**Enclosed delta 3D printer: product brief**

**Who needs it and why**
- Schools, small studios and home makers want a quiet-looking printer on a desk, with its moving parts behind covers.
- We sell through specialist dealers, who set printers up and repair them.

**What it must do**
- Print PLA from standard 1 kg spools: 1.75 mm filament, spool 200 mm across, 63 mm wide, 40 mm bore.
- Build room at least 130 mm across and 160 mm high.
- Layers of 0.2 mm at 60 mm/s. Nozzle up to 230 °C.
- Work without a computer: SD card (24 mm wide, 2.1 mm thick) and touch screen.
- Let the user watch the print, and take it off without tools.
- Run overnight unattended. A control fault must not leave the heater on.
- When power is cut, the head may sink 5 mm at most.

**Limits**
- At most 600 mm wide, 550 mm deep and 750 mm high, with filament loaded.
- The spool stays within the body's outline.
- At most 18 kg without filament, so that one person can lift it.
- 24 V from an outside adapter, 110 W. No mains inside the case.
- Dry rooms, 15 to 30 °C.

**Service**
- A dealer exchanges the print head through the door, with hand tools.

**Volume, cost and making**
- 200 a year.
- Works cost of €900 or less, packed.
- We are a sheet-metal and machining shop with bench assembly.
- No tool for a single part may cost more than €1,000.

## Design

**What has to move, and how finely**

The brief fixes a delta. Three drives share a light head, and each needs fine steps more than force. I estimate the head at 0.25 kg and allow 0.2 kg for the drag of tube and cable, so 4.4 N in all. The layers are 0.2 mm, so a drive step must be a small fraction of that.

The first choice is rails or swinging arms. With 240 mm rods and 130 mm from wrist to rail at the centre, a carriage shifts 231 − 140 = 91 mm as the head crosses a 130 mm plate. Add 160 mm of build height and each rail is about 300 mm long. Three preloaded rails cost far more than six 608 bearings, and they must stand parallel on a folded sheet body. With swinging arms, one drilled plate sets the place of all three shoulders. At €900, the arms win.

**Arms that fit the corners**

The body is a triangle with 90 mm round corners, and the arms point into those corners. The shoulders lie 124 mm from the centre and 468 mm up. A level arm of 135 mm carries its 8 mm tip radius out to 267 mm, and the rear upright begins at 273 mm. That leaves 6 mm, so the arm can't grow by 10.

The rods are 288 mm between balls, in pairs 50 mm apart, which keeps the head level. With the nozzle on the bed, 75 mm out on the side away from an arm, that arm hangs at 98° below level. At 85 mm it would need 105°, nearly in line with its rods. I set the limit at 100° and the build room at 150 mm across and 180 mm high. At the top edge the nearest arm stands 21° above level, well short of home at 40°. The print sheet is 170 mm across, so its rim is not print area.

**Ten to one without backlash**

A 0.9° motor directly on the shoulder would move the elbow 2.1 mm a step. A planetary gearbox with 15 arc minutes of play would let the elbow wander 0.6 mm. I use a 20-tooth GT2 pulley and a 9 mm belt round a 130 mm groove, about 10 to 1. A full step is then 0.2 mm at the elbow and a sixteenth step 0.013 mm. The wheel turns only 140°, so it needs no teeth: the belt's ends are eyes on pins between the arm plates. Two 624 bearings on the belt's back wrap it round seven pulley teeth.

At the bed's edge opposite one arm, the other two carry nearly the whole head: 2.2 N × 135 mm, about 0.3 N m each. The drive gives 2.7 N m running and 3.8 N m holding, so the ratio is there for resolution. At 120°/s the elbow moves at 283 mm/s. In the worst place, at the bed's edge, the elbow must move 1.33 times as fast as the head in a level move, which still allows about 210 mm/s.

Each wheel, with a 4 mm arm plate on either face, is bolted between two hubs on an 8 mm shaft. Milled brackets hang the bearings from the deck, each on one M5 screw and two dowels. One bearing is located by shims and the other floats.

**A head that stays up**

Brakes on three motors would add cost and wiring. A tension spring on each wheel does the work. With the nozzle at the middle of the bed it pulls 18 N at a lever of 21 mm, 0.38 N m, against about 0.2 N m from the head, its tube and cable, the rods and the arm, so the head tends to lift off the print. Elsewhere the motors' detent must hold what is left; I estimate 4 mm of sinking at most. At the top edge that isn't shown: the nearest arm bears about 0.4 N m, its spring gives 0.09, and the rest is 0.03 N m at the motor. Many of this size hold less.

At home the rods pass beside the hubs, only 8 mm inside the brackets. An off-centre head would strike there. A vane on each wheel therefore shades an optical switch while its arm is above level. Homing brings all three arms to level first, and only then up to their microswitches, 0.6° short of the rubber stops.

**Filament, heat and current**

A feeder motor on the head would add 290 g and more than double its mass. It stands under the lid instead and pushes through a PTFE tube. An 11 mm roller at 0.28 N m gives 51 N.

A bed heater at 0.4 W/cm² over the 170 mm sheet would take 91 W of the 110. PLA can stick to a coated steel sheet without heat, so the bed is unheated. The model has only black paint; a print coating must be chosen. Seven magnets hold the sheet, and it lifts out to be flexed. The 40 W heater, fans and display take 48 W, which leaves about 60 W for four motors. A second switch cuts the heater's supply if it overheats or the processor stops.

The spool lies in the lid, level with its top. Standing on a lid only 30 mm above the deck, it would reach 544 + 30 + 200 = 774 mm, too high.

**Making two hundred**

An injection mould for any plastic part would break the €1,000 tool limit. The covers are aluminium sheet, laser-cut, and rolled where they curve: 1.5 mm walls, a 2 mm band and plinth, a 3 mm floor and lid. Each shape must therefore unroll flat. The 4 mm deck is laser-cut, then drilled in one jig, because its dowel holes set the linkage. Shoulder brackets and head plate are milled; wheels, hubs, shafts and sleeves are turned. Odd shapes such as the fan carrier, switch bridges and panel holder are sintered PA12. The spool well is ABS, formed over one cheap tool. The door is 3 mm tinted acrylic, bent hot round both corners.

Motors, belts, bearings, ball joints, hot end, probe, fans and display are bought. The six carbon tubes have play in their sleeves and are bonded in one jig, so all rods match within 0.05 mm.

**Cables, assembly and service**

The arm motors' leads and the head's loom pass through 18 mm grommets with their plugs on. Loom and filament tube run down the right wall, turn up on a radius of about 55 mm and arch over to the head.

The deck is built on the bench with shoulders, motors, head, feeder and controller, then lowered on three uprights. Tray, door, band, panel, well and lid follow. The pivot screws go in once the door stands. Through the open door a dealer reaches the belt tension screws. Six elbow screws, one plug, the tube and a cable tie free the head with its rods.

**Check against the brief**

- Build room: met, 150 mm across and 180 mm high against 130 and 160.
- 60 mm/s: met by the drives. 0.2 mm layers: met in step size. Print quality at that speed: to be tested.
- 230 °C: the hot end is chosen for it; to be tested.
- 1 kg spool, within the outline: met, 200 mm in a 240 mm well. Moving parts behind covers: all but the spool, its filament and the feeder lever's pad, which the buyer must still accept.
- SD card and touch screen: met, slot 25 × 3 mm. Removal without tools: met, only magnets hold the sheet. View of the print: to be tested, since the door is tinted and there is no lamp inside.
- Heater cut-off: provided; it and overnight running are to be tested.
- Sinking without power: estimated at 4 mm, open at the top edge. More detent, a stronger spring or a brake must be settled; then to be tested.
- Size: met, 513 × 468 × 665 mm with filament standing out of the lid, against 600 × 550 × 750.
- Mass: 15 kg estimated; to be weighed.
- 24 V and no mains inside: met. 110 W: to be measured with all motors running.
- Room conditions: to be tested, the controller bay at 30 °C above all.
- Head exchange through the door: to be tested, since the springs lift a freed arm, which must be held down to reach its screws; the design has no hook for that, so one must be added.
- 200 a year with no tool over €1,000: the processes suit it; tools not costed.
- €900: not costed; parts, work, packing and tools must be priced before release. Arms instead of rails, an unheated bed and no injection moulds serve it.

I see some weak spots. The return springs' hooks have an estimated margin of only 1.3 over millions of strokes; that stays open until a stronger hook or a life test settles it. There are no encoders, so a lost step spoils the print. Bearing shields are the only seals.

One I don't accept: arms that still run when the door is opened, so that a child in a school can reach in and get a finger caught. A micro switch under the deck therefore carries the motors' supply itself: 60 W at 24 V is 2.5 A, and it is rated for 5. The shut door holds its lever 1 mm past the click, and opening the door cuts all four motors, whatever the processor does. In mid-print that spoils the print. The firmware must then wait for a touch on the screen before it homes again, which isn't in the model yet. How far the arms run on after the cut is to be tested, and a welded contact would go unnoticed: a second one, read by the processor, must be added. There is still no emergency stop besides the power button. The nozzle also stays hot, up to 230 °C, so a guard or a door lock is needed.

design.py (build123d, millimetres) builds the pieces and their assembly, and ends with product, the parts list, where each made piece names the folder of its shop programs. Its other words: bodies: what moves as one, the first standing still; joins: how the copies of a body hold; joints: a tree, each at 0 in the pose drawn; stops: copies that meet at the end of a range; loops: pins that close a linkage; couples: gears, screws, belts and cables; springs: their two ends; cables: drawn only; order: each copy with the way it comes from, and how far; show: about six seconds of the product at work; bends: pressed aside as the other moves; yearly: how many are made in a year; spec: the ratings, loads, sizes and flows of such a product; drives: what moves each axis; tools: tool points with their payload; tolerances: datums, sizes and fits that matter, by piece. Part 1 of 4:

FILE: design.py
"""Enclosed rotary delta filament printer."""

from math import acos, atan2, cos, degrees, dist, hypot, radians, sin, sqrt, tan

from build123d import *


# Body: a triangle with round corners, one side to the front
APOTHEM, CORNER_R, HEIGHT = 186, 90, 640
CORNERS, SIDES = (90, 210, 330), (270, 30, 150)
FRONT, RIGHT, LEFT = SIDES
CORNER_OUT = 2 * (APOTHEM - CORNER_R)
HALF_FLAT = CORNER_OUT * cos(radians(30))
WALL_T, SHEET, FLOOR_T, LID_T, PLATE = 1.5, 2, 3, 3, 4
PLINTH_Z, FLOOR_TOP, DECK_Z = 1.5, 20, 540
FLOOR_Z, DECK_TOP, LID_Z = FLOOR_TOP - FLOOR_T, DECK_Z + PLATE, HEIGHT - LID_T
WALL_H, BAND_H = DECK_Z - FLOOR_TOP, LID_Z - DECK_Z
FLOOR_INSET, DECK_INSET = SHEET + 0.1, SHEET + 0.5  # the band has room for its scatter and its coat
WALL_ARC, WALL_NOTCH = 59.75, (3, 28)  # the notches clear the screws of the open door
FLANGE_L, FLANGE_W, WALL_BEND_R, RELIEF_W, RELIEF_H = 240, 20, 1.5, 2, 5  # flanges of the walls
FLANGE_SCREWS, FLANGE_SCREW_R = (-100, 0, 100), APOTHEM - 13
UPRIGHT_W, UPRIGHT_T, UPRIGHT_PORT, UPRIGHT_PORT_R = 30, 7.5, 8, 84
UPRIGHT_TURN = (0, -12, 12)  # the front uprights stand behind the walls' edges
POST, POST_W, POST_T, POST_H = 12, 8, 84, LID_Z - DECK_TOP
POST_TURN = (90, 0, 0)  # the band is screwed to the four rear posts; the front ones stand 2 clear of it
POST_R = APOTHEM - SHEET - POST / 2
FOOT_D, FOOT_R, FOOT_SEAT = 30, 225, 5  # rubber feet inside the plinth

# Front of the band
PANEL_Z, WINDOW_W, WINDOW_H = 590, 68, 50
CARD_X, CARD_SLOT_L, CARD_SLOT_W = -53, 25, 3  # slot for an SD card, 24 x 2.1
BUTTON_X, BUTTON_D = 57, 25
DISPLAY_HOLES = (68, 63)
HOLDER_Y, HOLDER_T, HOLDER_SCREWS, HOLDER_SCREW_Y, HOLDER_SETTING = -175, 3, (-30, 30), -163, 2  # set against the band in slots
BOARD_T = 1.6
CARD_BOARD_W, CARD_BOARD_L, CARD_HOLE_X, CARD_HOLE_Y = 46, 46, 18.5, 18.5
CARD_BOARD_X, CARD_BOARD_Y = CARD_X + 1.5 + BOARD_T, -APOTHEM + SHEET + 0.5 + CARD_BOARD_L / 2
BAY_FAN_Z, JACK_T, JACK_Z = 572, 55, 575  # fan and supply socket in the left rear side
VENT_L, VENT_W, VENT_PITCH, VENTS, OUTLET_T = 26, 3, 5.5, 5, 50

# Door
DOOR_T, DOOR_GAP, DOOR_LEFT, DOOR_RIGHT, DOOR_OPEN = 3, 1, 59.3, 57, 92
DOOR_H = WALL_H - 2 * DOOR_GAP
PIVOT_ARC, PIVOT_R, BOSS_ARC, BOSS_D, BOSS_T = 54, 83, 51, 18, 2
BLOCK_H, BLOCK_T, BLOCK_ARCS, DOOR_PLAY = 30, 9, (44, 57), 1
PIN_D, PIN_L, PIN_THREAD = 4, 9, 5  # pivot screws with a plain end, which go in once the door stands
BLOCK_Z = (FLOOR_TOP + DOOR_GAP + BLOCK_H / 2, DECK_Z - DOOR_GAP - DOOR_PLAY - BLOCK_H / 2)
HANDLE_W, HANDLE_L, HANDLE_TAPER, HANDLE_T, HANDLE_Z, HANDLE_ARC = 12, 224, 10, 3, 294, 55.4
CATCH_X, CATCH, CATCH_SCREW, STRIKER = -145, (34, 14, 12), 12, (20, 10, 1)  # magnet catch
CATCH_Y = -APOTHEM + DOOR_T + STRIKER[2] + CATCH[1] / 2
DOOR_SWITCH_X, DOOR_SWITCH_PRESS, DOOR_LEAD = -106, 1, (-110, -150)  # the shut door holds the lever so far past its click; bend the lever to set it
STAY_T, STAY_W, STAY_PIN, STAY_PLAY, STAY_THREAD = 4, 14, (6, 6), 0.3, 5  # a slotted stay under the deck stops the open door
STAY_ON_DOOR, STAY_ON_DECK, LUG_L, LUG_T = (140, -174), (95, -165), 60, 5
STAY_Z = DECK_Z - STAY_PIN[1]

# Bed
TRAY_T, TRAY_HALF, TRAY_FRONT, TRAY_CORNER_X, TRAY_CORNER_R = 12, 213, -166, 166, 50
TRAY_SHOULDER, TRAY_NECK, TRAY_INSET, TRAY_CHAMFER = -32, -22, 32, 1.5
GRIP_HALF, GRIP_L, GRIP_DEEP, GRIP_SLOPE = 150, 20, 5.5, 30
TRAY_PINS, TRAY_PIN, TRAY_PLAY = [(-120, -100), (120, -100)], (8, 10), 0.2
TRAY_PIN_TIP, SOCKET_MOUTH, FUNNEL = 2, 1.4, 30  # pointed pins find their sockets from 4 aside
TRAY_PIN_DEEP = TRAY_PIN[1] + 0.5
TRAY_GUIDES, TRAY_GUIDE = [(-194, -18), (194, -18)], (8, 25)  # the tray is pushed in until its shoulders meet these
TRAY_MAGNETS, MAGNET = [(-90, -110), (90, -110)], (8, 3)  # hold the tray down while the sheet is peeled
SHEET_D, SHEET_T, SHEET_TAB, BED_MAGNET_R, BED_MAGNET = 170, 0.5, (24, 15), 62, (10, 3)  # steel print sheet on magnets
THUMB_D, THUMB_DEEP, THUMB_Y = 46, 8, -101  # a finger gets under the sheet's tab
BED_Z = FLOOR_TOP + TRAY_T

# Delta linkage
SHOULDER_R, SHOULDER_Z, ARM_L, ROD_L, WRIST_R, ROD_T = 124, 468, 135, 288, 27, 25
HOME, OVERRUN, LOWEST = 40, 0.6, -100  # it prints 150 across and 180 high
WORKING = 95  # one arm has its whole range once the other two are lowered so far; the firmware keeps the head off the walls
ELBOW_R, ELBOW_Z = SHOULDER_R + ARM_L * cos(radians(HOME)), SHOULDER_Z + ARM_L * sin(radians(HOME))
WRIST_Z = ELBOW_Z - sqrt(ROD_L**2 - (ELBOW_R - WRIST_R) ** 2)
WHEEL_D, WHEEL_T, GROOVE_D, GROOVE_W, LIGHT_D, LIGHT_R = 136, 12, 130, 9.6, 40, 42
HUB_BOLT_R, HUB_BOLTS = 13.5, (60, 180, 300)
HUB_D, HUB_FLANGE, HUB_SLEEVE_D = 34, 3, 12
ARM_ROOT_D, ARM_TIP_D, ARM_SLOT, ARM_SLOT_W = 38, 16, (90, 116), 9  # arm plates either side of the wheel
ARM_FACE = WHEEL_T / 2 + PLATE
SHAFT_D, B608, B623 = 8, (8, 22, 7, 12.5), (3, 10, 4, 5.2)  # bearings: bore, outside, width, inner ring
BRACKET_IN, BRACKET_T, BRACKET_W, CAP_D, CAP_T, CAP_BORE, CAP_SCREW_R = 36, 12, 30, 40, 3, 18, 14
BRACKET_H, BRACKET_DOWEL, SEAT_DEEP = DECK_Z - SHOULDER_Z, 10, 8.5
SHIM = 0.5  # two shims locate one bearing of each shoulder, and the other floats by as much
BRACKET_OUT = BRACKET_IN + BRACKET_T
BEARING_IN = BRACKET_OUT - SEAT_DEEP + SHIM
HUB_L, SHAFT_L = BEARING_IN - ARM_FACE, 2 * (BEARING_IN + B608[2]) - 0.6
SPACER_D, CONE_D, CONE_TIP_D, SPIGOT_D, SPIGOT_L, EYE_BALL_W = 12, 10, 5, 6, 3.5, 9  # elbow
CONE_L = ROD_T - EYE_BALL_W / 2 - ARM_FACE
TUBE_D, SLEEVE_D, SLEEVE_L, SLEEVE_BORE_L, JOINT_L = 6, 9, 24, 14, 9
TUBE_FROM = JOINT_L + SLEEVE_L - SLEEVE_BORE_L
SLOT_R, SLOT_W = (185, 253), 74  # the elbows rise through the deck

# Shoulder drives
NEMA, NEMA_L, NEMA_HOLES, NEMA_PILOT = 42.3, 40, 31, 22  # NEMA 17 face
MOTOR_R, MOTOR_Z, MOTOR_T = 52, 512, 17
STEEL_T, STEEL_BEND_R, MOUNT_W, MOUNT_LOW, MOUNT_FOOT, MOUNT_SCREW = 3, 3, 46, 25, 35, 14
TENSION, TENSION_T = 4, 28  # slots that tension the belt to 30 N; their screws are reached through the door
MOUNT_DROP = DECK_Z - MOTOR_Z
PULLEY_TEETH, PULLEY_D, BELT_W, BELT_T = 20, 12.22, 9, 1.4  # GT2
SNUB_DROP, B624 = 17, (4, 13, 5, 6.9)  # two bearings on the belt's back wrap it round 7 of the pulley's teeth
SNUB_SPACER_D, SNUB_COLLAR = 6, 2
BELT_PIN, BELT_PIN_D, CRIMP = (77, 6.5), 6, (9, 17)  # each end of the belt is an eye on a pin between the arm plates
BRIDGE_R, BRIDGE_W, BRIDGE_LEG, BRIDGE_T, PAD = 226, 12, 39, 5, (8, 3)  # home switch and end stop
BRIDGE_CLEAR = SHOULDER_Z + ARM_L * sin(radians(HOME + OVERRUN)) + ARM_TIP_D / 2 + PAD[1] - DECK_TOP
BRIDGE_SCREW, SWITCH, SWITCH_X, SWITCH_HOLES, SWITCH_HOLE_Z = 49, (20, 6.4, 10), -17, 9.5, 7.3  # subminiature micro switch
SWITCH_CLICK, SWITCH_SETTING, SWITCH_TAB = 2.8, 2.5, 7  # it clicks with its lever so far below its face, and is set in slots
SWITCH_Z = ELBOW_Z + SPACER_D / 2 + SWITCH_CLICK - DECK_TOP
# A vane darkens its sensor while the arm is above level. Homing raises the arms that are below level to it, lowers the others to it,
# and only then lifts all three to their switches, so that the head is on the centre before the rods pass the wheels.
VANE_R, VANE_ARC, VANE_SPOKE, VANE_W, VANE_T = 61, (45, 90), 50, 8, 1
SENSOR, SENSOR_SLOT, SENSOR_FOOT, SENSOR_SCREW, SENSOR_PORT = (6.4, 12, 14), 3, 3, 9.5, 11  # slotted optical switch
SENSOR_T = -ARM_FACE - HUB_FLANGE - VANE_T / 2
# A spring on each wheel carries the head, so that the motors' detent holds it without current; from the bed it lifts the nozzle.
RETURN_D, RETURN_WIRE, RETURN_COILS, RETURN_FREE, RETURN_T = 11, 1.1, 54, 78, -24  # 8 N at home, 20 N at the lowest angle
RETURN_TENSION = 5  # N, wound in; with the soft rate it keeps the hooks' stress swing low for millions of strokes
WHEEL_ANCHOR, DECK_ANCHOR = (110, 25), (28, 520)  # angle and radius of the groove; radius and height of the eye's bottom
ANCHOR_D, ANCHOR_GROOVE_D, ANCHOR_EYE, ANCHOR_THREAD, EYE_THREAD = 6, 4, (6, 2), (4, 6), (4, 10)

# Head
HEAD_FLAT, HEAD_T, HEAD_BOSS, STUD_L, STUD_SLOPE, STUD_THREAD = 39, 6, 4, 7, 45, 4.5
SEAT_R = WRIST_R - STUD_L * cos(radians(STUD_SLOPE))
SEAT_H = HEAD_T + HEAD_BOSS / 2
HEAD_Z = WRIST_Z - STUD_L * sin(radians(STUD_SLOPE)) - SEAT_H
CARRIER_SCREW, CARRIER_T, PROBE_Y = 31, 2.5, 31
HEAD_PLUG, HEAD_PLUG_Z, LOOM_PLUG_L = (14, 7, 12), -2, 10  # stands behind the plate, and the loom's half pulls out upward
MAST, MAST_Y, TIE_Z = (6, 3, 34), HEAD_FLAT + 0.2, 28  # the loom is tied to it
HEAD_PLUG_Y = MAST_Y + MAST[1] + HEAD_PLUG[1] / 2
SINK_D, SINK_L, SINK_NECK, NOZZLE_DROP = 22, 25, 17, 45  # hot end
HEAD_FAN, HEAD_FAN_HOLES, BAY_FAN, BAY_FAN_HOLES, FAN_T = 30, 24, 40, 32, 10
BLOWER, BLOWER_X, BLOWER_DROP, BLOWER_SLOPE, BLOWER_HOLE = 45, 38.5, 22, 30, 19

# Spool
WELL_D, WELL_CHAMFER, SPOOL_D, SPOOL_BORE, SPOOL_W = 240, 1.5, 200, 40, 63
WELL_STANDOFF, WELL_T, WELL_DRAFT, WELL_RIM_D, WELL_FILLET, WELL_SCREW_R, WELL_BORE = 25, 2, 3, 252, 6, 95, 18
WELL_Z, WELL_GAP = DECK_TOP + WELL_STANDOFF, 2.5  # the gap under the lid lets the formed floor stay as thick as its sheet
SPOOL_Z = HEIGHT - SPOOL_W
SPINDLE_D, SPINDLE_NECK_D, SPINDLE_BASE = 16, 12, 28
REEL_L, REEL_FLANGE_D, REEL_FLANGE_T, REEL_BORE = 42, 60, 3, 19  # hub of the spool
REEL_Z = SPOOL_Z - REEL_FLANGE_T
FELT, FELT_SQUEEZE, DRAG_T = (34, 21, 3), 0.5, 2  # brakes the spool with about 30 N mm, so that its turns stay tight

# Feeder, under the lid on the right rear side
FILAMENT_R, FILAMENT_D, FILAMENT_OUT, FILAMENT_L, FEED_TRAVEL = 143, 1.75, 25, 85, (-58, 30)
EYE_D, EYE_MOUTH = 2.5, 4.5  # where the filament enters the lid
ROLLER_D, FEEDER_Z, FEEDER_T = 11, 614, 11
FEEDER_R = FILAMENT_R + (FILAMENT_D + ROLLER_D) / 2
FILAMENT_X = FILAMENT_R - FEEDER_R
IDLER_X = FILAMENT_X - (FILAMENT_D + B623[1]) / 2
LEVER_PAD, LEVER_PROUD, LEVER_T, LEVER_FACE, LEVER_PRESS, LEVER_CHAMFER = (3, 28), 2.5, 10, 7, 5, 0.6
LEVER_H, LEVER_LEG, IDLER_BOSS = 10, 4.5, 0.5
BUSH_D, BUSH_HEAD_D, BUSH_HEAD, BUSH_L = 5, 8, 1.7, 11.3
BODY_X, BODY_Y, BODY_T, BODY_TOP = (-21, 28), -24, 13, -8
SPRING_X, SPRING_D, SPRING_WIRE, SPRING_FREE, STOP_SCREW = 22, 8, 1, 25, (4, 40)
SPRING_L = (NEMA_HOLES - LEVER_H) / 2 - BODY_TOP
STAND_W, STAND_H, STAND_FOOT, STAND_SCREW_T = 44, FEEDER_Z - DECK_TOP, 27, 26

# Controller and cable ways
CONTROLLER, CONTROLLER_R, CONTROLLER_HOLES, BOARD_STANDOFF = (130, 90), 122, (120, 80), 6
DRIVER_Y, CARD_PLUG_Y, CARD_SOCKET_Y, CARD_PEGS = 4, 17, -9.25, ((-11.5, -0.4, 1.1), (9.5, -0.4, 1.6))
PLUGS = {"supply": (-48, 35), "button": (-28, 35), "door": (-4, 35), "bay fan": (22, 36), "head": (41, 35), "display": (-59.5, 16), "card": (-59.5, -4),
         **{f"motor {n}": (25 * k - 33, DRIVER_Y) for k, n in enumerate((2, 1, 3, 4))}, **{f"switch {n}": (59.5, 9.5 * k - 8.5) for k, n in enumerate((2, 3, 1))},
         **{f"level {n}": (9.5 * k + 27, -38.8) for k, n in enumerate((2, 3, 1))}}
GROMMET, WIDE_GROMMET = (8, 12), (18, 22)  # bore and hole; the wide ones pass the leads with their plugs on
MOTOR_GROMMET, LOOM_GROMMET, LOOM_D, FEED_TUBE_D = (4, 75), (140, 100), 5, 4
BEND_R, BEND_Z, CLIP_Z, CLIP = 55, 205, 380, (19, 2)  # tube and loom turn upward in clips on the right wall, and arch over to the head below the wheels
ARCH_FOOT, ARCH_HEAD = 80, 40  # their own stiffness keeps them upright so far above the last clip and the head plate

PITCH = {3: 0.5, 4: 0.7, 5: 0.8, 6: 1, 8: 1}
CLEAR = {2: 2.4, 3: 3.4, 4: 4.5, 5: 5.5}
CSK_D, CSK_4_D = 6.8, 9.1  # for ISO 10642 M3 and M4
LEAD = 0.4  # lead-in chamfers and broken edges
SHEET_BREAK = 0.3  # on the covers' cut edges, where a hand meets them
UP, DOWN = (Align.CENTER, Align.CENTER, Align.MIN), (Align.CENTER, Align.CENTER, Align.MAX)
BOTH = (-1, 1)


def xy(angle, out, along=0):
    """The point that lies `out` in that direction and `along` to the left of it."""
    a = radians(angle)
    return out * cos(a) - along * sin(a), out * sin(a) + along * cos(a)


def facing(origin, way, x_dir=None):
    return Plane(origin=origin, x_dir=x_dir, z_dir=way).location


def round_corner(side, arc, radius):
    """A point on the left (-1) or right (1) front corner, `arc` degrees from the flat."""
    return side * (HALF_FLAT + radius * sin(radians(arc))), CORNER_R - APOTHEM - radius * cos(radians(arc))


def on_corner(side, arc, radius, z):
    """The place there, with z pointing outward and y up."""
    way = (side * sin(radians(arc)), -cos(radians(arc)), 0)
    return facing((*round_corner(side, arc, radius), z), way, (-way[1], way[0], 0))


UPRIGHTS = [Rot(0, 0, a) * Pos(CORNER_OUT, 0) * Rot(0, 0, turn) for a, turn in zip(CORNERS, UPRIGHT_TURN)]
UPRIGHT_HOLES = [tuple((place * Pos(UPRIGHT_PORT_R, s * UPRIGHT_PORT)).position)[:2] for place in UPRIGHTS for s in BOTH]
FLANGE_HOLES = [xy(a, FLANGE_SCREW_R, t) for a in (RIGHT, LEFT) for t in FLANGE_SCREWS]
FOOT_HOLES = [xy(a, FOOT_R) for a in CORNERS]
POST_HOLES = [xy(a, POST_R, s * POST_T) for a in SIDES for s in BOTH]
PIVOT = round_corner(1, PIVOT_ARC, PIVOT_R)
BRACKET_HOLES = [xy(a, SHOULDER_R, s * (BRACKET_IN + BRACKET_T / 2)) for a in CORNERS for s in BOTH]
DOWELS = [xy(a, SHOULDER_R + k * BRACKET_DOWEL, s * (BRACKET_IN + BRACKET_T / 2)) for a in CORNERS for s in BOTH for k in BOTH]
DOWEL_HOLES = DOWELS[::2]  # the outer dowel of each bracket stands in a slot
MOUNT_HOLES = [xy(a, MOTOR_R + s * MOUNT_SCREW, MOTOR_T - TENSION_T) for a in CORNERS for s in BOTH]
BRIDGE_HOLES = [xy(a, BRIDGE_R, s * BRIDGE_SCREW) for a in CORNERS for s in BOTH]
WELL_HOLES = [xy(a, WELL_SCREW_R) for a in CORNERS]
BOARD_HOLES = [xy(LEFT, CONTROLLER_R + k * CONTROLLER_HOLES[1] / 2, s * CONTROLLER_HOLES[0] / 2) for k in BOTH for s in BOTH]
STAND_HOLES = [xy(RIGHT, FEEDER_R + s * MOUNT_SCREW, STAND_SCREW_T) for s in BOTH]
HOLDER_HOLES = [(x, HOLDER_SCREW_Y) for x in HOLDER_SCREWS]
CATCH_HOLES = [(CATCH_X + s * CATCH_SCREW, CATCH_Y) for s in BOTH]
DOOR_SWITCH_Y = -APOTHEM + DOOR_T + SWITCH_CLICK - DOOR_SWITCH_PRESS
DOOR_SWITCH_HOLES = [(DOOR_SWITCH_X + s * SWITCH_HOLES / 2, DOOR_SWITCH_Y + SWITCH_HOLE_Z) for s in BOTH]
TUBE_HOLE, LEAD_HOLES = xy(RIGHT, FILAMENT_R), [*(xy(a, *MOTOR_GROMMET) for a in CORNERS), xy(RIGHT, *LOOM_GROMMET)]
SENSOR_PORTS = [xy(a, SHOULDER_R, SENSOR_T) for a in CORNERS]
SENSOR_HOLES = [xy(a, SHOULDER_R + s * SENSOR_SCREW, SENSOR_T) for a in CORNERS for s in BOTH]
ANCHOR_HOLES = [xy(a, DECK_ANCHOR[0], RETURN_T) for a in CORNERS]
DECK_M3 = FLANGE_HOLES + BRIDGE_HOLES + WELL_HOLES + BOARD_HOLES + HOLDER_HOLES + CATCH_HOLES + SENSOR_HOLES
DECK_M4, DECK_M5 = MOUNT_HOLES + STAND_HOLES, [PIVOT, STAY_ON_DECK]
BELT_PINS = [(BELT_PIN[0], s * BELT_PIN[1]) for s in BOTH]
BED_MAGNETS = [(0, 0), *(xy(a, BED_MAGNET_R) for a in range(0, 360, 60))]
NEMA_SCREWS = [(s * NEMA_HOLES / 2, k * NEMA_HOLES / 2) for k in BOTH for s in BOTH]
LEVER_PIVOT = NEMA_SCREWS[2]
STUD_WAY = (cos(radians(STUD_SLOPE)), 0, sin(radians(STUD_SLOPE)))
STUD_SEATS = [Rot(0, 0, a) * facing((SEAT_R, s * ROD_T, SEAT_H), STUD_WAY, (0, 1, 0)) for a in CORNERS for s in BOTH]
BLOWERS = [Rot(0, 0, a) * Pos(BLOWER_X, 0, -BLOWER_DROP) * Rot(0, -BLOWER_SLOPE, 0) for a in (0, 180)]


# ---------------------------------------------------------------- shared features
def plan(inset=0):
    with BuildSketch() as outline:
        RegularPolygon(2 * (APOTHEM - inset), 3, rotation=90)
        fillet(outline.vertices(), CORNER_R - inset)
    return outline.sketch


def wrap(thick, left, right):
    """Section of a panel that covers the front side and runs so many degrees round both corners."""
    with BuildSketch() as section:
        with BuildLine():
            for r in (CORNER_R, CORNER_R - thick):
                Line(round_corner(-1, 0, r), round_corner(1, 0, r))
                for side, arc in ((-1, left), (1, right)):
                    ThreePointArc(*(round_corner(side, a, r) for a in (0, arc / 2, arc)))
            for side, arc in ((-1, left), (1, right)):
                Line(round_corner(side, arc, CORNER_R), round_corner(side, arc, CORNER_R - thick))
        make_face()
    return section.sketch


def half_section(*points):
    """An outline of (radius, z) to revolve about z."""
    with BuildSketch(Plane.XZ) as section:
        with BuildLine():
            Polyline(*points, close=True)
        make_face()
    return section.sketch


def two_circles(big, small, distance):
    """The outline round a circle at the origin and a smaller one on +x."""
    a = degrees(acos((big - small) / distance))
    near, far = [xy(s * a, big) for s in BOTH], [(distance + xy(a, small)[0], s * xy(a, small)[1]) for s in BOTH]
    with BuildSketch() as outline:
        with BuildLine():
            ThreePointArc(near[0], (-big, 0), near[1])
            ThreePointArc(far[0], (distance + small, 0), far[1])
            Line(near[0], far[0])
            Line(near[1], far[1])
        make_face()
    return outline.sketch


def angle_section(long, short, thick, radius):
    """A bent angle: the outer corner is at the origin, the long leg on +y, the short one on +x."""
    with BuildSketch() as section:
        Polygon((0, 0), (short, 0), (short, thick), (thick, thick), (thick, long), (0, long), align=None)
        fillet(section.vertices().sort_by_distance((0, 0))[0], radius + thick)
        fillet(section.vertices().sort_by_distance((thick, thick))[0], radius)
    return section.sketch


def drilled_depth(size, depth):
    return depth + 3 * PITCH[size]


def tapped_hole(size, depth):
    """A blind tapped hole from z = 0 downward, with the core drill's run-out and point."""
    core, deep = (size - PITCH[size]) / 2, drilled_depth(size, depth)
    with BuildPart() as hole:
        revolve(half_section((0, 0), (size / 2, 0), (size / 2, -depth), (core, -depth), (core, -deep), (0, -deep - core / tan(radians(59)))), Axis.Z)
    return hole.part


def blind_hole(d, depth):
    with BuildPart() as hole:
        revolve(half_section((0, 0), (d / 2, 0), (d / 2, -depth), (0, -depth - d / 2 / tan(radians(59)))), Axis.Z)
    return hole.part


def vents():
    with BuildSketch() as slots:
        with GridLocations(VENT_PITCH, 0, VENTS, 1):
            SlotOverall(VENT_L, VENT_W, rotation=90)
    return slots.sketch


# ---------------------------------------------------------------- frame and covers
def floor_outline():
    outline = plan(FLOOR_INSET)
    with BuildSketch() as floor:
        add(outline)
        with Locations(*TRAY_MAGNETS):
            Circle(MAGNET[0] / 2 + 0.15, mode=Mode.SUBTRACT)
    return floor.sketch


def make_floor():
    with BuildPart() as floor:
        extrude(floor_outline(), FLOOR_T)
        for holes, d in ((UPRIGHT_HOLES + TRAY_PINS + TRAY_GUIDES, CLEAR[3]), (FLANGE_HOLES, 3), ([PIVOT], PIN_THREAD)):
            with Locations(*holes):
                Hole(d / 2)
        with Locations(*((*p, FLOOR_T) for p in FOOT_HOLES)):
            CounterSinkHole(CLEAR[3] / 2, CSK_D / 2, counter_sink_angle=90)
    return floor.part


def make_plinth():
    with BuildPart() as plinth:
        extrude(plan() - plan(SHEET), FLOOR_TOP - PLINTH_Z)
        chamfer(plinth.edges().filter_by(Plane.XY), SHEET_BREAK)
    return plinth.part


def make_side_wall():
    with BuildPart() as wall:
        extrude(wrap(WALL_T, WALL_ARC, WALL_ARC), WALL_H)
        for z, way in ((0, 1), (WALL_H, -1)):
            with Locations((0, -APOTHEM, z)):
                Box(FLANGE_L + 2 * RELIEF_W, 4 * WALL_T, 2 * RELIEF_H, mode=Mode.SUBTRACT)
            with Locations(on_corner(-1, WALL_ARC, CORNER_R, z)):
                Box(2 * WALL_NOTCH[0], 2 * WALL_NOTCH[1], 4 * WALL_T, mode=Mode.SUBTRACT)
            across = Plane(origin=(0, -APOTHEM, z), x_dir=(0, 1, 0), z_dir=(way, 0, 0))
            extrude(across * angle_section(RELIEF_H, FLANGE_W, WALL_T, WALL_BEND_R), FLANGE_L / 2, both=True)
        with Locations(*((t, -FLANGE_SCREW_R) for t in FLANGE_SCREWS)):
            Hole(CLEAR[3] / 2)
        ends = [(*round_corner(s, WALL_ARC, r), WALL_H / 2) for s in BOTH for r in (CORNER_R, CORNER_R - WALL_T)]
        notches = [(on_corner(-1, WALL_ARC, r, z) * Pos(WALL_NOTCH[0], 0)).position for r in (CORNER_R, CORNER_R - WALL_T) for z in (WALL_NOTCH[1] / 2, WALL_H - WALL_NOTCH[1] / 2)]
        tips = [(0, FLANGE_W - APOTHEM, z) for z in (WALL_T, WALL_H - WALL_T)]
        chamfer([wall.edges().sort_by_distance(p)[0] for p in ends + notches + tips], SHEET_BREAK)
    return wall.part


def upright_section():
    back = CORNER_R - WALL_T
    with BuildSketch() as section:
        Circle(back)
        with Locations((back, 0)):
            Rectangle(2 * UPRIGHT_T, UPRIGHT_W, mode=Mode.INTERSECT)
        fillet(section.vertices(), 0.5)
    return section.sketch


UPRIGHT_TAP = 10.5


def make_upright():
    with BuildPart() as upright:
        extrude(upright_section(), WALL_H)
        hole = tapped_hole(3, UPRIGHT_TAP)
        with Locations(*(facing((UPRIGHT_PORT_R, s * UPRIGHT_PORT, z), (0, 0, way)) for s in BOTH for z, way in ((0, -1), (WALL_H, 1)))):
            add(hole, mode=Mode.SUBTRACT)
    return upright.part


def deck_outline():
    outline = plan(DECK_INSET)
    with BuildSketch() as deck:
        add(outline)
        with PolarLocations(sum(SLOT_R) / 2, 3, CORNERS[0]):
            RectangleRounded(SLOT_R[1] - SLOT_R[0], SLOT_W, 10, mode=Mode.SUBTRACT)
        with Locations(*(Pos(*p) * Rot(0, 0, CORNERS[k // 2]) for k, p in enumerate(DOWELS[1::2]))):
            SlotCenterToCenter(1.5, 3.15, mode=Mode.SUBTRACT)
        for holes, d in (([TUBE_HOLE, DOOR_LEAD], GROMMET[1]), (LEAD_HOLES, WIDE_GROMMET[1]), (SENSOR_PORTS, SENSOR_PORT), (ANCHOR_HOLES, CLEAR[4]), ([(0, 0), *BRACKET_HOLES], CLEAR[5])):
            with Locations(*holes):
                Circle(d / 2, mode=Mode.SUBTRACT)
    return deck.sketch


def make_deck():  # carries the shoulders
    with BuildPart() as deck:
        extrude(deck_outline(), PLATE)
        for holes, d in ((UPRIGHT_HOLES, CLEAR[3]), (DOOR_SWITCH_HOLES, 2), (DECK_M3 + DOWEL_HOLES, 3), (DECK_M4, 4), (DECK_M5, 5)):
            with Locations(*holes):
                Hole(d / 2)
        with Locations(*(facing((*p, 0), (0, 0, -1)) for p in POST_HOLES)):
            CounterSinkHole(CLEAR[3] / 2, CSK_D / 2, counter_sink_angle=90)
    return deck.part


POST_TAP = 8


def make_lid_post():
    with BuildPart() as post:
        Box(POST, POST_W, POST_H, align=UP)
        hole = tapped_hole(3, POST_TAP)
        with Locations(Rot(180, 0, 0), Pos(0, 0, POST_H)):
            add(hole, mode=Mode.SUBTRACT)
        with Locations(facing((0, 0, POST_H / 2), (1, 0, 0))):
            Hole(3 / 2)
    return post.part


BAND_SCREW_Z = DECK_TOP + POST_H / 2


def band_openings():
    """What is cut in each side of the band, seen from outside; y is the height above its lower edge."""
    slots = vents()
    with BuildSketch() as front:
        with Locations((0, PANEL_Z - DECK_Z)):
            RectangleRounded(WINDOW_W, WINDOW_H, 1)
            with Locations((CARD_X, 0)):
                RectangleRounded(CARD_SLOT_W, CARD_SLOT_L, 1)
            with Locations((BUTTON_X, 0)):
                Circle(BUTTON_D / 2)
    with BuildSketch() as screws:
        with Locations(*((s * POST_T, BAND_SCREW_Z - DECK_Z) for s in BOTH)):
            Circle(CLEAR[3] / 2)
    with BuildSketch() as right:
        add(screws.sketch)
        with Locations(*((s * OUTLET_T, BAY_FAN_Z - DECK_Z) for s in BOTH)):
            add(slots)
    with BuildSketch() as left:
        add(screws.sketch)
        with Locations((0, BAY_FAN_Z - DECK_Z)):
            add(slots)
            with GridLocations(BAY_FAN_HOLES, BAY_FAN_HOLES, 2, 2):
                Circle(CLEAR[3] / 2)
        with Locations((JACK_T, JACK_Z - DECK_Z)):
            Circle(8.2 / 2)  # supply socket, M8
    return {FRONT: front.sketch, RIGHT: right.sketch, LEFT: left.sketch}


def make_top_band():
    openings = band_openings()
    with BuildPart() as band:
        extrude(plan() - plan(SHEET), BAND_H)
        chamfer(band.edges().filter_by(Plane.XY), SHEET_BREAK)
        for side, holes in openings.items():
            outside = Plane(origin=(*xy(side, APOTHEM), 0), x_dir=(*xy(side, 0, 1), 0), z_dir=(*xy(side, 1), 0))
            extrude(outside * holes, 2 * SHEET, both=True, mode=Mode.SUBTRACT)
            flat = band.faces().filter_by(outside).sort_by(Axis(outside.origin, outside.z_dir))[-1]
            chamfer([edge for rim in flat.inner_wires() if rim.length > VENT_L for edge in rim.edges()], SHEET_BREAK)
    return band.part


def lid_outline():
    outline = plan()
    with BuildSketch() as lid:
        add(outline)
        Circle(WELL_D / 2, mode=Mode.SUBTRACT)
        with Locations(xy(RIGHT, FEEDER_R + sum(LEVER_PAD) / 2, LEVER_FACE - LEVER_T / 2)):
            RectangleRounded(LEVER_PAD[1] - LEVER_PAD[0] + 3.5, LEVER_T + 2.5, 1, rotation=RIGHT, mode=Mode.SUBTRACT)
    return lid.sketch


def make_lid():
    with BuildPart() as lid:
        extrude(lid_outline(), LID_T)
        chamfer(lid.edges().filter_by(Plane.XY), SHEET_BREAK)
        with Locations((0, 0, LID_T)):
            CounterSinkHole(WELL_D / 2, WELL_D / 2 + WELL_CHAMFER, counter_sink_angle=90)
        with Locations(*((*p, LID_T) for p in POST_HOLES)):
            CounterSinkHole(CLEAR[3] / 2, CSK_D / 2, counter_sink_angle=90)
        with Locations((*xy(RIGHT, FILAMENT_R), LID_T)):
            CounterSinkHole(EYE_D / 2, EYE_MOUTH / 2, counter_sink_angle=90)
    return lid.part


# ---------------------------------------------------------------- door
def make_door():
    with BuildPart() as door:
        extrude(wrap(DOOR_T, DOOR_LEFT, DOOR_RIGHT), DOOR_H)
        with Locations(*(on_corner(1, BOSS_ARC, CORNER_R, z - FLOOR_TOP - DOOR_GAP) for z in BLOCK_Z)):
            Cylinder(CLEAR[3] / 2, 4 * DOOR_T, mode=Mode.SUBTRACT)
    return door.part


def handle_outline():
    with BuildSketch() as outline:
        w, l = HANDLE_W / 2, HANDLE_L / 2
        Polygon((-w, -l), (w, HANDLE_TAPER - l), (w, l - HANDLE_TAPER), (-w, l), align=None)
        fillet(outline.vertices(), 1.5)
    return outline.sketch


def make_door_handle():
    with BuildPart() as handle:
        extrude(handle_outline(), HANDLE_T)
    return handle.part


def make_pivot_block():
    """Its origin is the middle of the door's right corner. With a bore at either end, it serves on the upper and the lower pin."""
    inner, outer = CORNER_R - DOOR_T - BLOCK_T, CORNER_R - DOOR_T
    pin = xy(PIVOT_ARC - 90, PIVOT_R)
    with BuildPart() as block:
        with BuildSketch():
            with BuildLine():
                for r in (inner, outer):
                    CenterArc((0, 0), r, BLOCK_ARCS[0] - 90, BLOCK_ARCS[1] - BLOCK_ARCS[0])
                for arc in BLOCK_ARCS:
                    Line(xy(arc - 90, inner), xy(arc - 90, outer))
            make_face()
        extrude(amount=BLOCK_H / 2, both=True)
        with Locations(pin):
            Cylinder(PIN_D / 2 + 1.9, BLOCK_H + 2 * DOOR_GAP)
        with Locations(*(facing((*pin, s * (BLOCK_H / 2 + DOOR_GAP)), (0, 0, s)) for s in BOTH)):
            Hole(PIN_D / 2 + 0.15, PIN_L + 1)
        with Locations(facing((*xy(BOSS_ARC - 90, outer), 0), (*xy(BOSS_ARC - 90, 1), 0))):
            Hole(4 / 2)  # heat-set insert M3
    return block.part


def make_pivot_boss():
    """Spreads the load of the lower pivot's screw over the pane."""
    with BuildPart() as boss:
        Cylinder(BOSS_D / 2, BOSS_T, align=UP)
        chamfer(boss.edges().sort_by(Axis.Z)[-1], LEAD)
        with Locations((0, 0, BOSS_T)):
            CounterSinkHole(CLEAR[3] / 2, CSK_D / 2, counter_sink_angle=90)
    return boss.part


def make_door_catch():
    with BuildPart() as catch:
        Box(*CATCH)
        fillet(catch.edges().filter_by(Axis.Z), 2)
        with Locations(*((s * CATCH_SCREW, 0) for s in BOTH)):
            Hole(CLEAR[3] / 2)
        with Locations(facing((0, -CATCH[1] / 2, 0), (0, -1, 0))):
            Hole(8.2 / 2, 3.2)
    return catch.part


def striker_outline():
    with BuildSketch() as outline:
        RectangleRounded(*STRIKER[:2], 2)
    return outline.sketch


def make_striker():
    with BuildPart() as striker:
        extrude(striker_outline(), STRIKER[2])
    return striker.part


def stay_reach(opening):
    """From the door's end of the stay to the screw in the deck."""
    x, y = xy(opening, STAY_ON_DOOR[0] - PIVOT[0], STAY_ON_DOOR[1] - PIVOT[1])
    return dist((PIVOT[0] + x, PIVOT[1] + y), STAY_ON_DECK)


def stay_outline():
    near, far = stay_reach(0) - 3, stay_reach(DOOR_OPEN) - STAY_PLAY / 2
    with BuildSketch() as outline:
        with Locations(((far + 3) / 2, 0)):
            SlotCenterToCenter(far + 3, STAY_W)
        with Locations(((near + far) / 2, 0)):
            SlotCenterToCenter(far - near, STAY_PIN[0] + STAY_PLAY, mode=Mode.SUBTRACT)
    return outline.sketch


def make_door_stay():
    """Its origin is its pivot on the door. The end of its slot stops the door, 70 from the hinge."""
    with BuildPart() as stay:
        extrude(stay_outline(), STAY_T)
        Hole(STAY_THREAD / 2)
    return stay.part


def lug_outline():
    pane, nose = -APOTHEM + DOOR_T - STAY_ON_DOOR[1], 9
    with BuildSketch() as outline:
        Polygon((-LUG_L / 2, pane), (LUG_L / 2, pane), (LUG_L / 2, pane + 3), (nose, nose), (-nose, nose), (-LUG_L / 2, pane + 3), align=None)
        fillet(outline.vertices().group_by(Axis.Y)[-1], 10)
        Circle((STAY_PIN[0] + STAY_PLAY) / 2, mode=Mode.SUBTRACT)
    return outline.sketch


def make_stay_lug():
    """Cemented inside the pane, behind its upper edge."""
    with BuildPart() as lug:
        extrude(lug_outline(), LUG_T, dir=(0, 0, 1))
    return lug.part


# ---------------------------------------------------------------- bed
def tray_outline():
    rear = CORNER_R - TRAY_INSET
    neck = (APOTHEM - TRAY_INSET - TRAY_NECK / 2) / cos(radians(30))
    corner_end = TRAY_FRONT + TRAY_CORNER_R - sqrt(TRAY_CORNER_R**2 - (TRAY_HALF - TRAY_CORNER_X) ** 2)
    tangent = (rear * cos(radians(30)), CORNER_OUT + rear / 2)
    with BuildSketch() as outline:
        with BuildLine():
            Line((0, TRAY_FRONT), (TRAY_CORNER_X, TRAY_FRONT))
            RadiusArc((TRAY_CORNER_X, TRAY_FRONT), (TRAY_HALF, corner_end), -TRAY_CORNER_R)
            Polyline((TRAY_HALF, corner_end), (TRAY_HALF, TRAY_SHOULDER), (neck, TRAY_NECK), tangent)
            RadiusArc(tangent, (0, CORNER_OUT + rear), -rear)
            mirror(about=Plane.YZ)
        make_face()
        fillet([outline.vertices().sort_by_distance((s * neck, TRAY_NECK))[0] for s in BOTH], 10)
    return outline.sketch


def grip_floor(grow=0):
    """The flat of the finger recess under the tray's front edge."""
    with BuildSketch() as recess:
        with Locations((0, TRAY_FRONT)):
            RectangleRounded(2 * (GRIP_HALF + grow), 2 * (GRIP_L + grow), 8 + grow)
    return recess.sketch


def tray_sockets(grow=0):
    """A hole and a slot, which set the tray on the floor's two pins."""
    width = TRAY_PIN[0] + TRAY_PLAY + 2 * grow
    with BuildSketch() as sockets:
        with Locations(TRAY_PINS[0]):
            Circle(width / 2)
        with Locations(TRAY_PINS[1]):
            SlotCenterToCenter(3, width)
    return sockets.sketch


def make_bed_tray():
    run = GRIP_DEEP / tan(radians(GRIP_SLOPE))
    mouth, flat = grip_floor(run), Pos(0, 0, GRIP_DEEP) * grip_floor()
    with BuildPart() as tray:
        extrude(tray_outline(), TRAY_T, dir=(0, 0, 1))
        chamfer(tray.edges().group_by(Axis.Z)[-1], TRAY_CHAMFER)
        loft([mouth, flat], ruled=True, mode=Mode.SUBTRACT)
        extrude(tray_sockets(), TRAY_PIN_DEEP, mode=Mode.SUBTRACT)
        extrude(tray_sockets(SOCKET_MOUTH), SOCKET_MOUTH / tan(radians(FUNNEL)), taper=FUNNEL, mode=Mode.SUBTRACT)
        with Locations(*(facing((*p, 0), (0, 0, -1)) for p in TRAY_MAGNETS)):
            Hole(MAGNET[0] / 2 + 0.1, MAGNET[1])
        with Locations((0, 0, TRAY_T)):
            Hole(SHEET_D / 2 + 0.5, SHEET_T)
            with Locations((0, THUMB_Y)):
                Hole(THUMB_D / 2, THUMB_DEEP)
            with Locations(*BED_MAGNETS):
                Hole(BED_MAGNET[0] / 2 + 0.1, SHEET_T + BED_MAGNET[1])
    return tray.part


def print_sheet_outline():
    with BuildSketch() as outline:
        Circle(SHEET_D / 2)
        Rectangle(SHEET_TAB[0], SHEET_D / 2 + SHEET_TAB[1], align=(Align.CENTER, Align.MAX))
        fillet(outline.vertices().filter_by(lambda v: v.Y < -SHEET_D / 4), 3)
    return outline.sketch


def make_print_sheet():
    with BuildPart() as sheet:
        extrude(print_sheet_outline(), SHEET_T)
    return sheet.part


# ---------------------------------------------------------------- shoulder and arm
BRACKET_TAP, CAP_TAP, DOWEL_DEEP, SHAFT_TAP, ANCHOR_TAP = 13.5, 6, 7, 11, 7.5


def bracket_outline():
    with BuildSketch() as outline:
        Circle(CAP_D / 2)
        Rectangle(BRACKET_W, BRACKET_H, align=(Align.CENTER, Align.MIN))
        fillet(outline.vertices().filter_by(lambda v: 1 < v.Y < CAP_D / 2), 6.5)
    return outline.sketch


def make_shoulder_bracket():
    seat = B608[1] / 2  # seat of a 608 bearing
    bore = half_section((0, 0), (CAP_BORE / 2, 0), (CAP_BORE / 2, BRACKET_T - SEAT_DEEP), (seat, BRACKET_T - SEAT_DEEP), (seat, BRACKET_T - LEAD), (seat + LEAD, BRACKET_T), (0, BRACKET_T))
    screw, cap_hole, pin = tapped_hole(5, BRACKET_TAP), tapped_hole(3, CAP_TAP), blind_hole(3, DOWEL_DEEP)
    with BuildPart() as bracket:
        extrude(bracket_outline(), BRACKET_T)
        revolve(bore, Axis.Z, mode=Mode.SUBTRACT)
        with Locations(*((s * CAP_SCREW_R, 0, BRACKET_T) for s in BOTH)):
            add(cap_hole, mode=Mode.SUBTRACT)
        with Locations(facing((0, BRACKET_H, BRACKET_T / 2), (0, 1, 0), (1, 0, 0))):
            add(screw, mode=Mode.SUBTRACT)
            with GridLocations(2 * BRACKET_DOWEL, 0, 2, 1):
                add(pin, mode=Mode.SUBTRACT)
    return bracket.part


CAP_SPIGOT_D, CAP_SPIGOT_L = B608[1] - 0.2, SEAT_DEEP - B608[2] - 2 * SHIM - 0.05


def make_bearing_cap():
    r, bore = CAP_D / 2, CAP_BORE / 2
    with BuildPart() as cap:
        revolve(half_section((bore, -CAP_SPIGOT_L), (CAP_SPIGOT_D / 2, -CAP_SPIGOT_L), (CAP_SPIGOT_D / 2, 0), (r, 0), (r, CAP_T - LEAD), (r - LEAD, CAP_T), (bore, CAP_T)), Axis.Z)
        with GridLocations(2 * CAP_SCREW_R, 0, 2, 1):
            Hole(CLEAR[3] / 2)
    return cap.part


def make_shoulder_shaft():  # ground to h6 for the 608 bearings
    r, half = SHAFT_D / 2, SHAFT_L / 2
    hole = tapped_hole(5, SHAFT_TAP)
    with BuildPart() as shaft:
        revolve(half_section((0, -half), (r - LEAD, -half), (r, LEAD - half), (r, half - LEAD), (r - LEAD, half), (0, half)), Axis.Z)
        with Locations(*(facing((0, 0, s * half), (0, 0, s)) for s in BOTH)):
            add(hole, mode=Mode.SUBTRACT)
    return shaft.part


def make_wheel():
    """x points along the arm. The belt lies in the groove, and the upper face takes the spring's anchor."""
    r, half, groove, bore = WHEEL_D / 2, WHEEL_T / 2, GROOVE_W / 2, SHAFT_D / 2
    side = [(bore, half - LEAD), (bore + LEAD, half), (r - LEAD, half), (r, half - LEAD), (r, groove), (GROOVE_D / 2, groove)]
    anchor = tapped_hole(ANCHOR_THREAD[0], ANCHOR_TAP)
    with BuildPart() as wheel:
        revolve(half_section(*side, *((x, -z) for x, z in reversed(side))), Axis.Z)
        with PolarLocations(LIGHT_R, 6, -HOME):
            Hole(LIGHT_D / 2)
        with Locations(*(xy(a, HUB_BOLT_R) for a in (0, *HUB_BOLTS))):
            Hole(3 / 2)
        with Locations((*xy(*WHEEL_ANCHOR), half)):
            add(anchor, mode=Mode.SUBTRACT)
    return wheel.part


def vane_outline():
    inner, outer = VANE_R - VANE_W / 2, VANE_R + VANE_W / 2
    with BuildSketch() as outline:
        with BuildLine():
            for r in (inner, outer):
                CenterArc((0, 0), r, VANE_ARC[0], VANE_ARC[1] - VANE_ARC[0])
            for a in VANE_ARC:
                Line(xy(a, inner), xy(a, outer))
        make_face()
        with Locations(xy(VANE_SPOKE, VANE_R / 2)):
            Rectangle(VANE_R, VANE_W, rotation=VANE_SPOKE)
        Circle(HUB_D / 2)
        Circle(HUB_SLEEVE_D / 2 + 0.15, mode=Mode.SUBTRACT)
        with Locations(*(xy(a, HUB_BOLT_R) for a in HUB_BOLTS)):
            Circle(CLEAR[3] / 2, mode=Mode.SUBTRACT)
    return outline.sketch


def make_level_vane():
    """Lies under the screws of one hub. Its edge stands at the top when the arm is level."""
    with BuildPart() as vane:
        extrude(vane_outline(), VANE_T, dir=(0, 0, 1))
    return vane.part


RETURN_EYE = Vector(DECK_ANCHOR[0], RETURN_T, DECK_ANCHOR[1])
RETURN_WAY = (Pos(SHOULDER_R, RETURN_T, SHOULDER_Z) * Rot(0, -HOME - WHEEL_ANCHOR[0], 0) * Pos(WHEEL_ANCHOR[1], 0)).position - RETURN_EYE
RETURN_FROM = RETURN_EYE - RETURN_WAY.normalized() * (ANCHOR_EYE[1] + RETURN_WIRE) / 2
RETURN_L = RETURN_WAY.length + (ANCHOR_EYE[1] + ANCHOR_GROOVE_D) / 2 + RETURN_WIRE


def make_return_spring():
    with BuildPart() as spring:
        Cylinder(RETURN_D / 2, RETURN_L, align=UP)
        Hole(RETURN_D / 2 - RETURN_WIRE)
    return spring.part


def make_wheel_hub():
    r, sleeve, bore = HUB_D / 2, HUB_SLEEVE_D / 2, SHAFT_D / 2
    with BuildPart() as hub:
        revolve(half_section((bore + LEAD, 0), (r, 0), (r, HUB_FLANGE - LEAD), (r - LEAD, HUB_FLANGE), (sleeve, HUB_FLANGE), (sleeve, HUB_L - LEAD), (sleeve - LEAD, HUB_L), (bore + LEAD, HUB_L), (bore, HUB_L - LEAD), (bore, LEAD)), Axis.Z)
        with Locations(*(xy(a, HUB_BOLT_R) for a in HUB_BOLTS)):
            Hole(CLEAR[3] / 2)
    return hub.part


def arm_outline():
    taper = two_circles(ARM_ROOT_D / 2, ARM_TIP_D / 2, ARM_L)
    with BuildSketch() as outline:
        add(taper)
        with Locations((sum(ARM_SLOT) / 2, 0)):
            SlotCenterToCenter(ARM_SLOT[1] - ARM_SLOT[0], ARM_SLOT_W, mode=Mode.SUBTRACT)
    return outline.sketch


def make_arm_plate():
    with BuildPart() as plate:
        extrude(arm_outline(), PLATE, dir=(0, 0, 1))
        for holes, d in (([(0, 0)], SHAFT_D), ([(ARM_L, 0)], SPIGOT_D), ([(HUB_BOLT_R, 0)], 3), ([xy(a, HUB_BOLT_R) for a in HUB_BOLTS] + BELT_PINS, CLEAR[3])):
            with Locations(*holes):
                Hole(d / 2)
    return plate.part


def make_elbow_spacer():
    with BuildPart() as spacer:
        Cylinder(SPACER_D / 2, WHEEL_T)
        chamfer(spacer.edges().filter_by(GeomType.CIRCLE), LEAD)
        Hole(3 / 2)
    return spacer.part

SPIGOT_FIT_D, CONE_COLLAR, CONE_BORE = SPIGOT_D - 0.03, 2, 3.1


def make_elbow_cone():
    """Holds the rod end's ball off the arm, so that the rod can lean."""
    spigot, bore = SPIGOT_FIT_D / 2, CONE_BORE / 2
    with BuildPart() as cone:
        revolve(half_section((bore, -SPIGOT_L), (spigot - LEAD, -SPIGOT_L), (spigot, LEAD - SPIGOT_L), (spigot, 0), (CONE_D / 2, 0), (CONE_D / 2, CONE_COLLAR), (CONE_TIP_D / 2, CONE_L), (bore, CONE_L)), Axis.Z)
    return cone.part


SLEEVE_BORE, TUBE_PLAY = TUBE_D + 0.1, 1  # the tube ends short of the bore's floor, so that the jig sets the rod's length


def make_rod_sleeve():
    r, seat = SLEEVE_D / 2, SLEEVE_L - SLEEVE_BORE_L
    with BuildPart() as sleeve:
        revolve(half_section((2, 0), (r, 0), (r, SLEEVE_L - LEAD), (r - LEAD, SLEEVE_L), (SLEEVE_BORE / 2, SLEEVE_L), (SLEEVE_BORE / 2, seat), (2, seat)), Axis.Z)
    return sleeve.part


def make_motor_bracket():
    """Its origin is the middle of the motor's face; the foot lies under the deck."""
    along = Plane(origin=(0, MOUNT_DROP, 0), x_dir=(0, 0, 1), z_dir=(1, 0, 0))
    with BuildPart() as bracket:
        extrude(along * angle_section(MOUNT_DROP + MOUNT_LOW, MOUNT_FOOT, STEEL_T, STEEL_BEND_R), MOUNT_W / 2, both=True)
        fillet(bracket.edges().filter_by(Axis.Z).group_by(Axis.Y)[0], 4)
        Hole(NEMA_PILOT / 2 + 0.15)
        with Locations(*NEMA_SCREWS):
            Hole(CLEAR[3] / 2)
        with Locations(facing((0, -SNUB_DROP, 0), (0, 0, -1))):
            CounterSinkHole(CLEAR[4] / 2, CSK_4_D / 2, counter_sink_angle=90)
        with BuildSketch(Plane.XZ.offset(-MOUNT_DROP)):
            with Locations(*((s * MOUNT_SCREW, TENSION_T) for s in BOTH)):
                SlotCenterToCenter(TENSION, CLEAR[4])
        extrude(amount=STEEL_T, mode=Mode.SUBTRACT)
    return bracket.part


def make_switch_bridge():
    """Spans the elbow's slot, with the home switch at its side and two rubber pads beneath."""
    with BuildPart() as bridge:
        with BuildSketch(Plane.YZ) as arch:
            Rectangle(2 * (BRIDGE_LEG + BRIDGE_T), BRIDGE_CLEAR + BRIDGE_T, align=(Align.CENTER, Align.MIN))
            fillet(arch.vertices().group_by(Axis.Y)[-1], 6)
            Rectangle(2 * (BRIDGE_SCREW + 5), PLATE, align=(Align.CENTER, Align.MIN))
            RectangleRounded(2 * BRIDGE_LEG, 2 * BRIDGE_CLEAR, 3, mode=Mode.SUBTRACT)
        extrude(amount=BRIDGE_W / 2, both=True)
        with Locations((SWITCH_X - SWITCH[0] / 2, SWITCH[1] / 2, BRIDGE_CLEAR)):
            Box(SWITCH[0] / 2 - SWITCH_X, SWITCH_TAB, SWITCH[2], align=Align.MIN)
        with Locations(*((0, s * BRIDGE_SCREW) for s in BOTH)):
            Hole(CLEAR[3] / 2)
        with BuildSketch(Plane.XZ.offset(-SWITCH[1] / 2)):
            with Locations(*((SWITCH_X + s * SWITCH_HOLES / 2, SWITCH_Z + SWITCH_HOLE_Z) for s in BOTH)):
                SlotCenterToCenter(SWITCH_SETTING, CLEAR[2], rotation=90)
        extrude(amount=-SWITCH_TAB, mode=Mode.SUBTRACT)
    return bridge.part


# ---------------------------------------------------------------- head
STUD_TAP, HEAD_BORE = 5, 12.2


def head_outline():
    with BuildSketch() as outline:
        RegularPolygon(HEAD_FLAT, 6, major_radius=False)
        fillet(outline.vertices(), 3)
    return outline.sketch


def make_head_plate():
    """A hexagon with a three-sided boss, whose flanks face the rods."""
    outline, stud = head_outline(), tapped_hole(3, STUD_TAP)
    with BuildPart() as plate:
        with BuildSketch(Plane.XY.offset(HEAD_T)):
            RegularPolygon(SEAT_R + HEAD_BOSS / 2, 3, major_radius=False, rotation=30)
        extrude(amount=HEAD_BOSS, taper=90 - STUD_SLOPE)
        extrude(outline, HEAD_T + HEAD_BOSS, mode=Mode.INTERSECT)
        extrude(outline, HEAD_T)
        with Locations(*STUD_SEATS):
            add(stud, mode=Mode.SUBTRACT)
        for holes, d in (([(0, 0)], HEAD_BORE), ([(0, PROBE_Y)], 8), ([(s * CARRIER_SCREW, 0) for s in BOTH], 3)):
            with Locations(*holes):
                Hole(d / 2)
    return plate.part


def make_fan_carrier():
    """Hangs under the head plate: a duct round the heat sink, cheeks for the two blowers, and an arm with the plug's seat and the loom's mast."""
    front, half = FAN_T - HEAD_FLAT, BLOWER / 2
    low, high = ((BLOWERS[0] * Pos(x, 0, FAN_T / 2)).position for x in (-4, half))
    with BuildPart() as carrier:
        for s in BOTH:
            with BuildSketch(Plane.XZ.offset(s * BLOWER_HOLE)):
                Polygon((low.X, 0), (low.X, low.Z), (high.X, high.Z), (high.X - 6, 0), align=None)
            extrude(amount=half - BLOWER_HOLE, both=True)
        mirror(about=Plane.YZ)
        Box(2 * (high.X - 6), BLOWER, CARRIER_T, align=DOWN)
        with Locations((0, front, 0)):
            Box(HEAD_FAN, SINK_D / 2 - front, SINK_L - 2, align=(Align.CENTER, Align.MIN, Align.MAX))
            Box(HEAD_FAN, 7, HEAD_FAN, align=(Align.CENTER, Align.MIN, Align.MAX))
        with Locations(facing((0, front, -HEAD_FAN / 2), (0, -1, 0), (1, 0, 0))):
            Hole(12.5, 60)
            with GridLocations(HEAD_FAN_HOLES, HEAD_FAN_HOLES, 2, 2):
                Hole(1.7 / 2, 7)
        with Locations((-HEAD_FAN / 2, SINK_D / 2, 0)):
            Box(4, MAST_Y - SINK_D / 2, 9, align=(Align.MIN, Align.MIN, Align.MAX))
        with BuildSketch(Plane.XZ.offset(-MAST_Y)):
            with Locations((-HEAD_FAN / 2, 0)):
                Rectangle((HEAD_FAN + HEAD_PLUG[0]) / 2, HEAD_PLUG[2] - HEAD_PLUG_Z, align=(Align.MIN, Align.MAX))
            Rectangle(MAST[0], MAST[2], align=(Align.CENTER, Align.MIN))
            with Locations((0, MAST[2] - 1.5)):
                Rectangle(MAST[0] + 3, 3)
        extrude(amount=-MAST[1])
        Hole(SINK_D / 2 + 1)
        with GridLocations(2 * CARRIER_SCREW, 0, 2, 1):
            Hole(CLEAR[3] / 2)
        with Locations(*(place * facing((BLOWER_HOLE, s * BLOWER_HOLE, FAN_T / 2), (0, 0, -1)) for place in BLOWERS for s in BOTH)):
            Hole(1.7 / 2, 12)
    return carrier.part


# ---------------------------------------------------------------- spool
def well_section(grow=0):
    """Half of the well's room (grow = 0) or of its outside, with z = 0 under its floor."""
    top = LID_Z - WELL_GAP - WELL_Z
    wall = lambda z: WELL_D / 2 + grow - (top - z) * tan(radians(WELL_DRAFT))
    floor, rim = WELL_T - grow, top - grow
    with BuildSketch(Plane.XZ) as section:
        with BuildLine() as outline:
            Polyline((0, floor), (wall(floor), floor), (wall(rim), rim), (WELL_RIM_D, rim), (WELL_RIM_D, top + 10), (0, top + 10), close=True)
        make_face()
        fillet(section.vertices().sort_by_distance((wall(floor), floor))[0], WELL_FILLET + grow)
        fillet(section.vertices().sort_by_distance((wall(rim), rim))[0], WELL_T + 1 - grow)
    return section.sketch


def make_spool_well():
    outside, room = well_section(WELL_T), well_section()
    with BuildPart() as well:
        revolve(outside, Axis.Z)
        revolve(room, Axis.Z, mode=Mode.SUBTRACT)
        Cylinder(WELL_RIM_D / 2, HEIGHT, mode=Mode.INTERSECT)
        Hole(WELL_BORE / 2)
        with Locations(*WELL_HOLES):
            Hole(CLEAR[4] / 2)
    return well.part


SPINDLE_SHOULDER = REEL_Z - DECK_TOP
SPINDLE_L, SPINDLE_TAP = SPINDLE_SHOULDER + REEL_L - 0.3, 11


def make_spool_post():
    base, neck, r = SPINDLE_D / 2, SPINDLE_NECK_D / 2, SHAFT_D / 2
    hole = tapped_hole(5, SPINDLE_TAP)
    with BuildPart() as post:
        revolve(half_section((0, 0), (base, 0), (base, SPINDLE_BASE), (neck, SPINDLE_BASE), (neck, SPINDLE_SHOULDER), (r, SPINDLE_SHOULDER), (r, SPINDLE_L - LEAD), (r - LEAD, SPINDLE_L), (0, SPINDLE_L)), Axis.Z)
        with Locations(Rot(180, 0, 0), Pos(0, 0, SPINDLE_L)):
            add(hole, mode=Mode.SUBTRACT)
    return post.part


SPOOL_SPACER_L, SPOOL_SPACER_BORE = REEL_L - 2 * B608[2], SHAFT_D + 0.2


def make_spool_spacer():
    with BuildPart() as spacer:
        Cylinder(SPACER_D / 2, SPOOL_SPACER_L, align=UP)
        chamfer(spacer.edges().filter_by(GeomType.CIRCLE), LEAD)
        Hole(SPOOL_SPACER_BORE / 2)
    return spacer.part


REEL_D, REEL_SEAT_D, REEL_TOP, REEL_NOSE = SPOOL_BORE - 0.6, B608[1] - 0.08, REEL_L + 2, 2


def make_spool_hub():
    """Both bearings go in from below, and the lip rests on the upper one."""
    r, flange, seat, bore = REEL_D / 2, REEL_FLANGE_D / 2, REEL_SEAT_D / 2, REEL_BORE / 2
    with BuildPart() as hub:
        revolve(half_section((seat + LEAD, 0), (flange, 0), (flange, REEL_FLANGE_T), (r, REEL_FLANGE_T), (r, REEL_TOP - REEL_NOSE), (r - REEL_NOSE, REEL_TOP), (bore, REEL_TOP), (bore, REEL_L), (seat, REEL_L), (seat, LEAD)), Axis.Z)
    return hub.part


DRAG_L = DRAG_T + FELT[2] - FELT_SQUEEZE + REEL_TOP - REEL_L


def make_drag_cap():
    """Its neck is screwed down on the upper bearing, and its rim presses the felt on the hub."""
    r, neck, bore = FELT[0] / 2, SPINDLE_NECK_D / 2, CLEAR[5] / 2
    with BuildPart() as cap:
        revolve(half_section((bore, 0), (r - LEAD, 0), (r, LEAD), (r, DRAG_T), (neck, DRAG_T), (neck, DRAG_L), (bore, DRAG_L)), Axis.Z)
    return cap.part
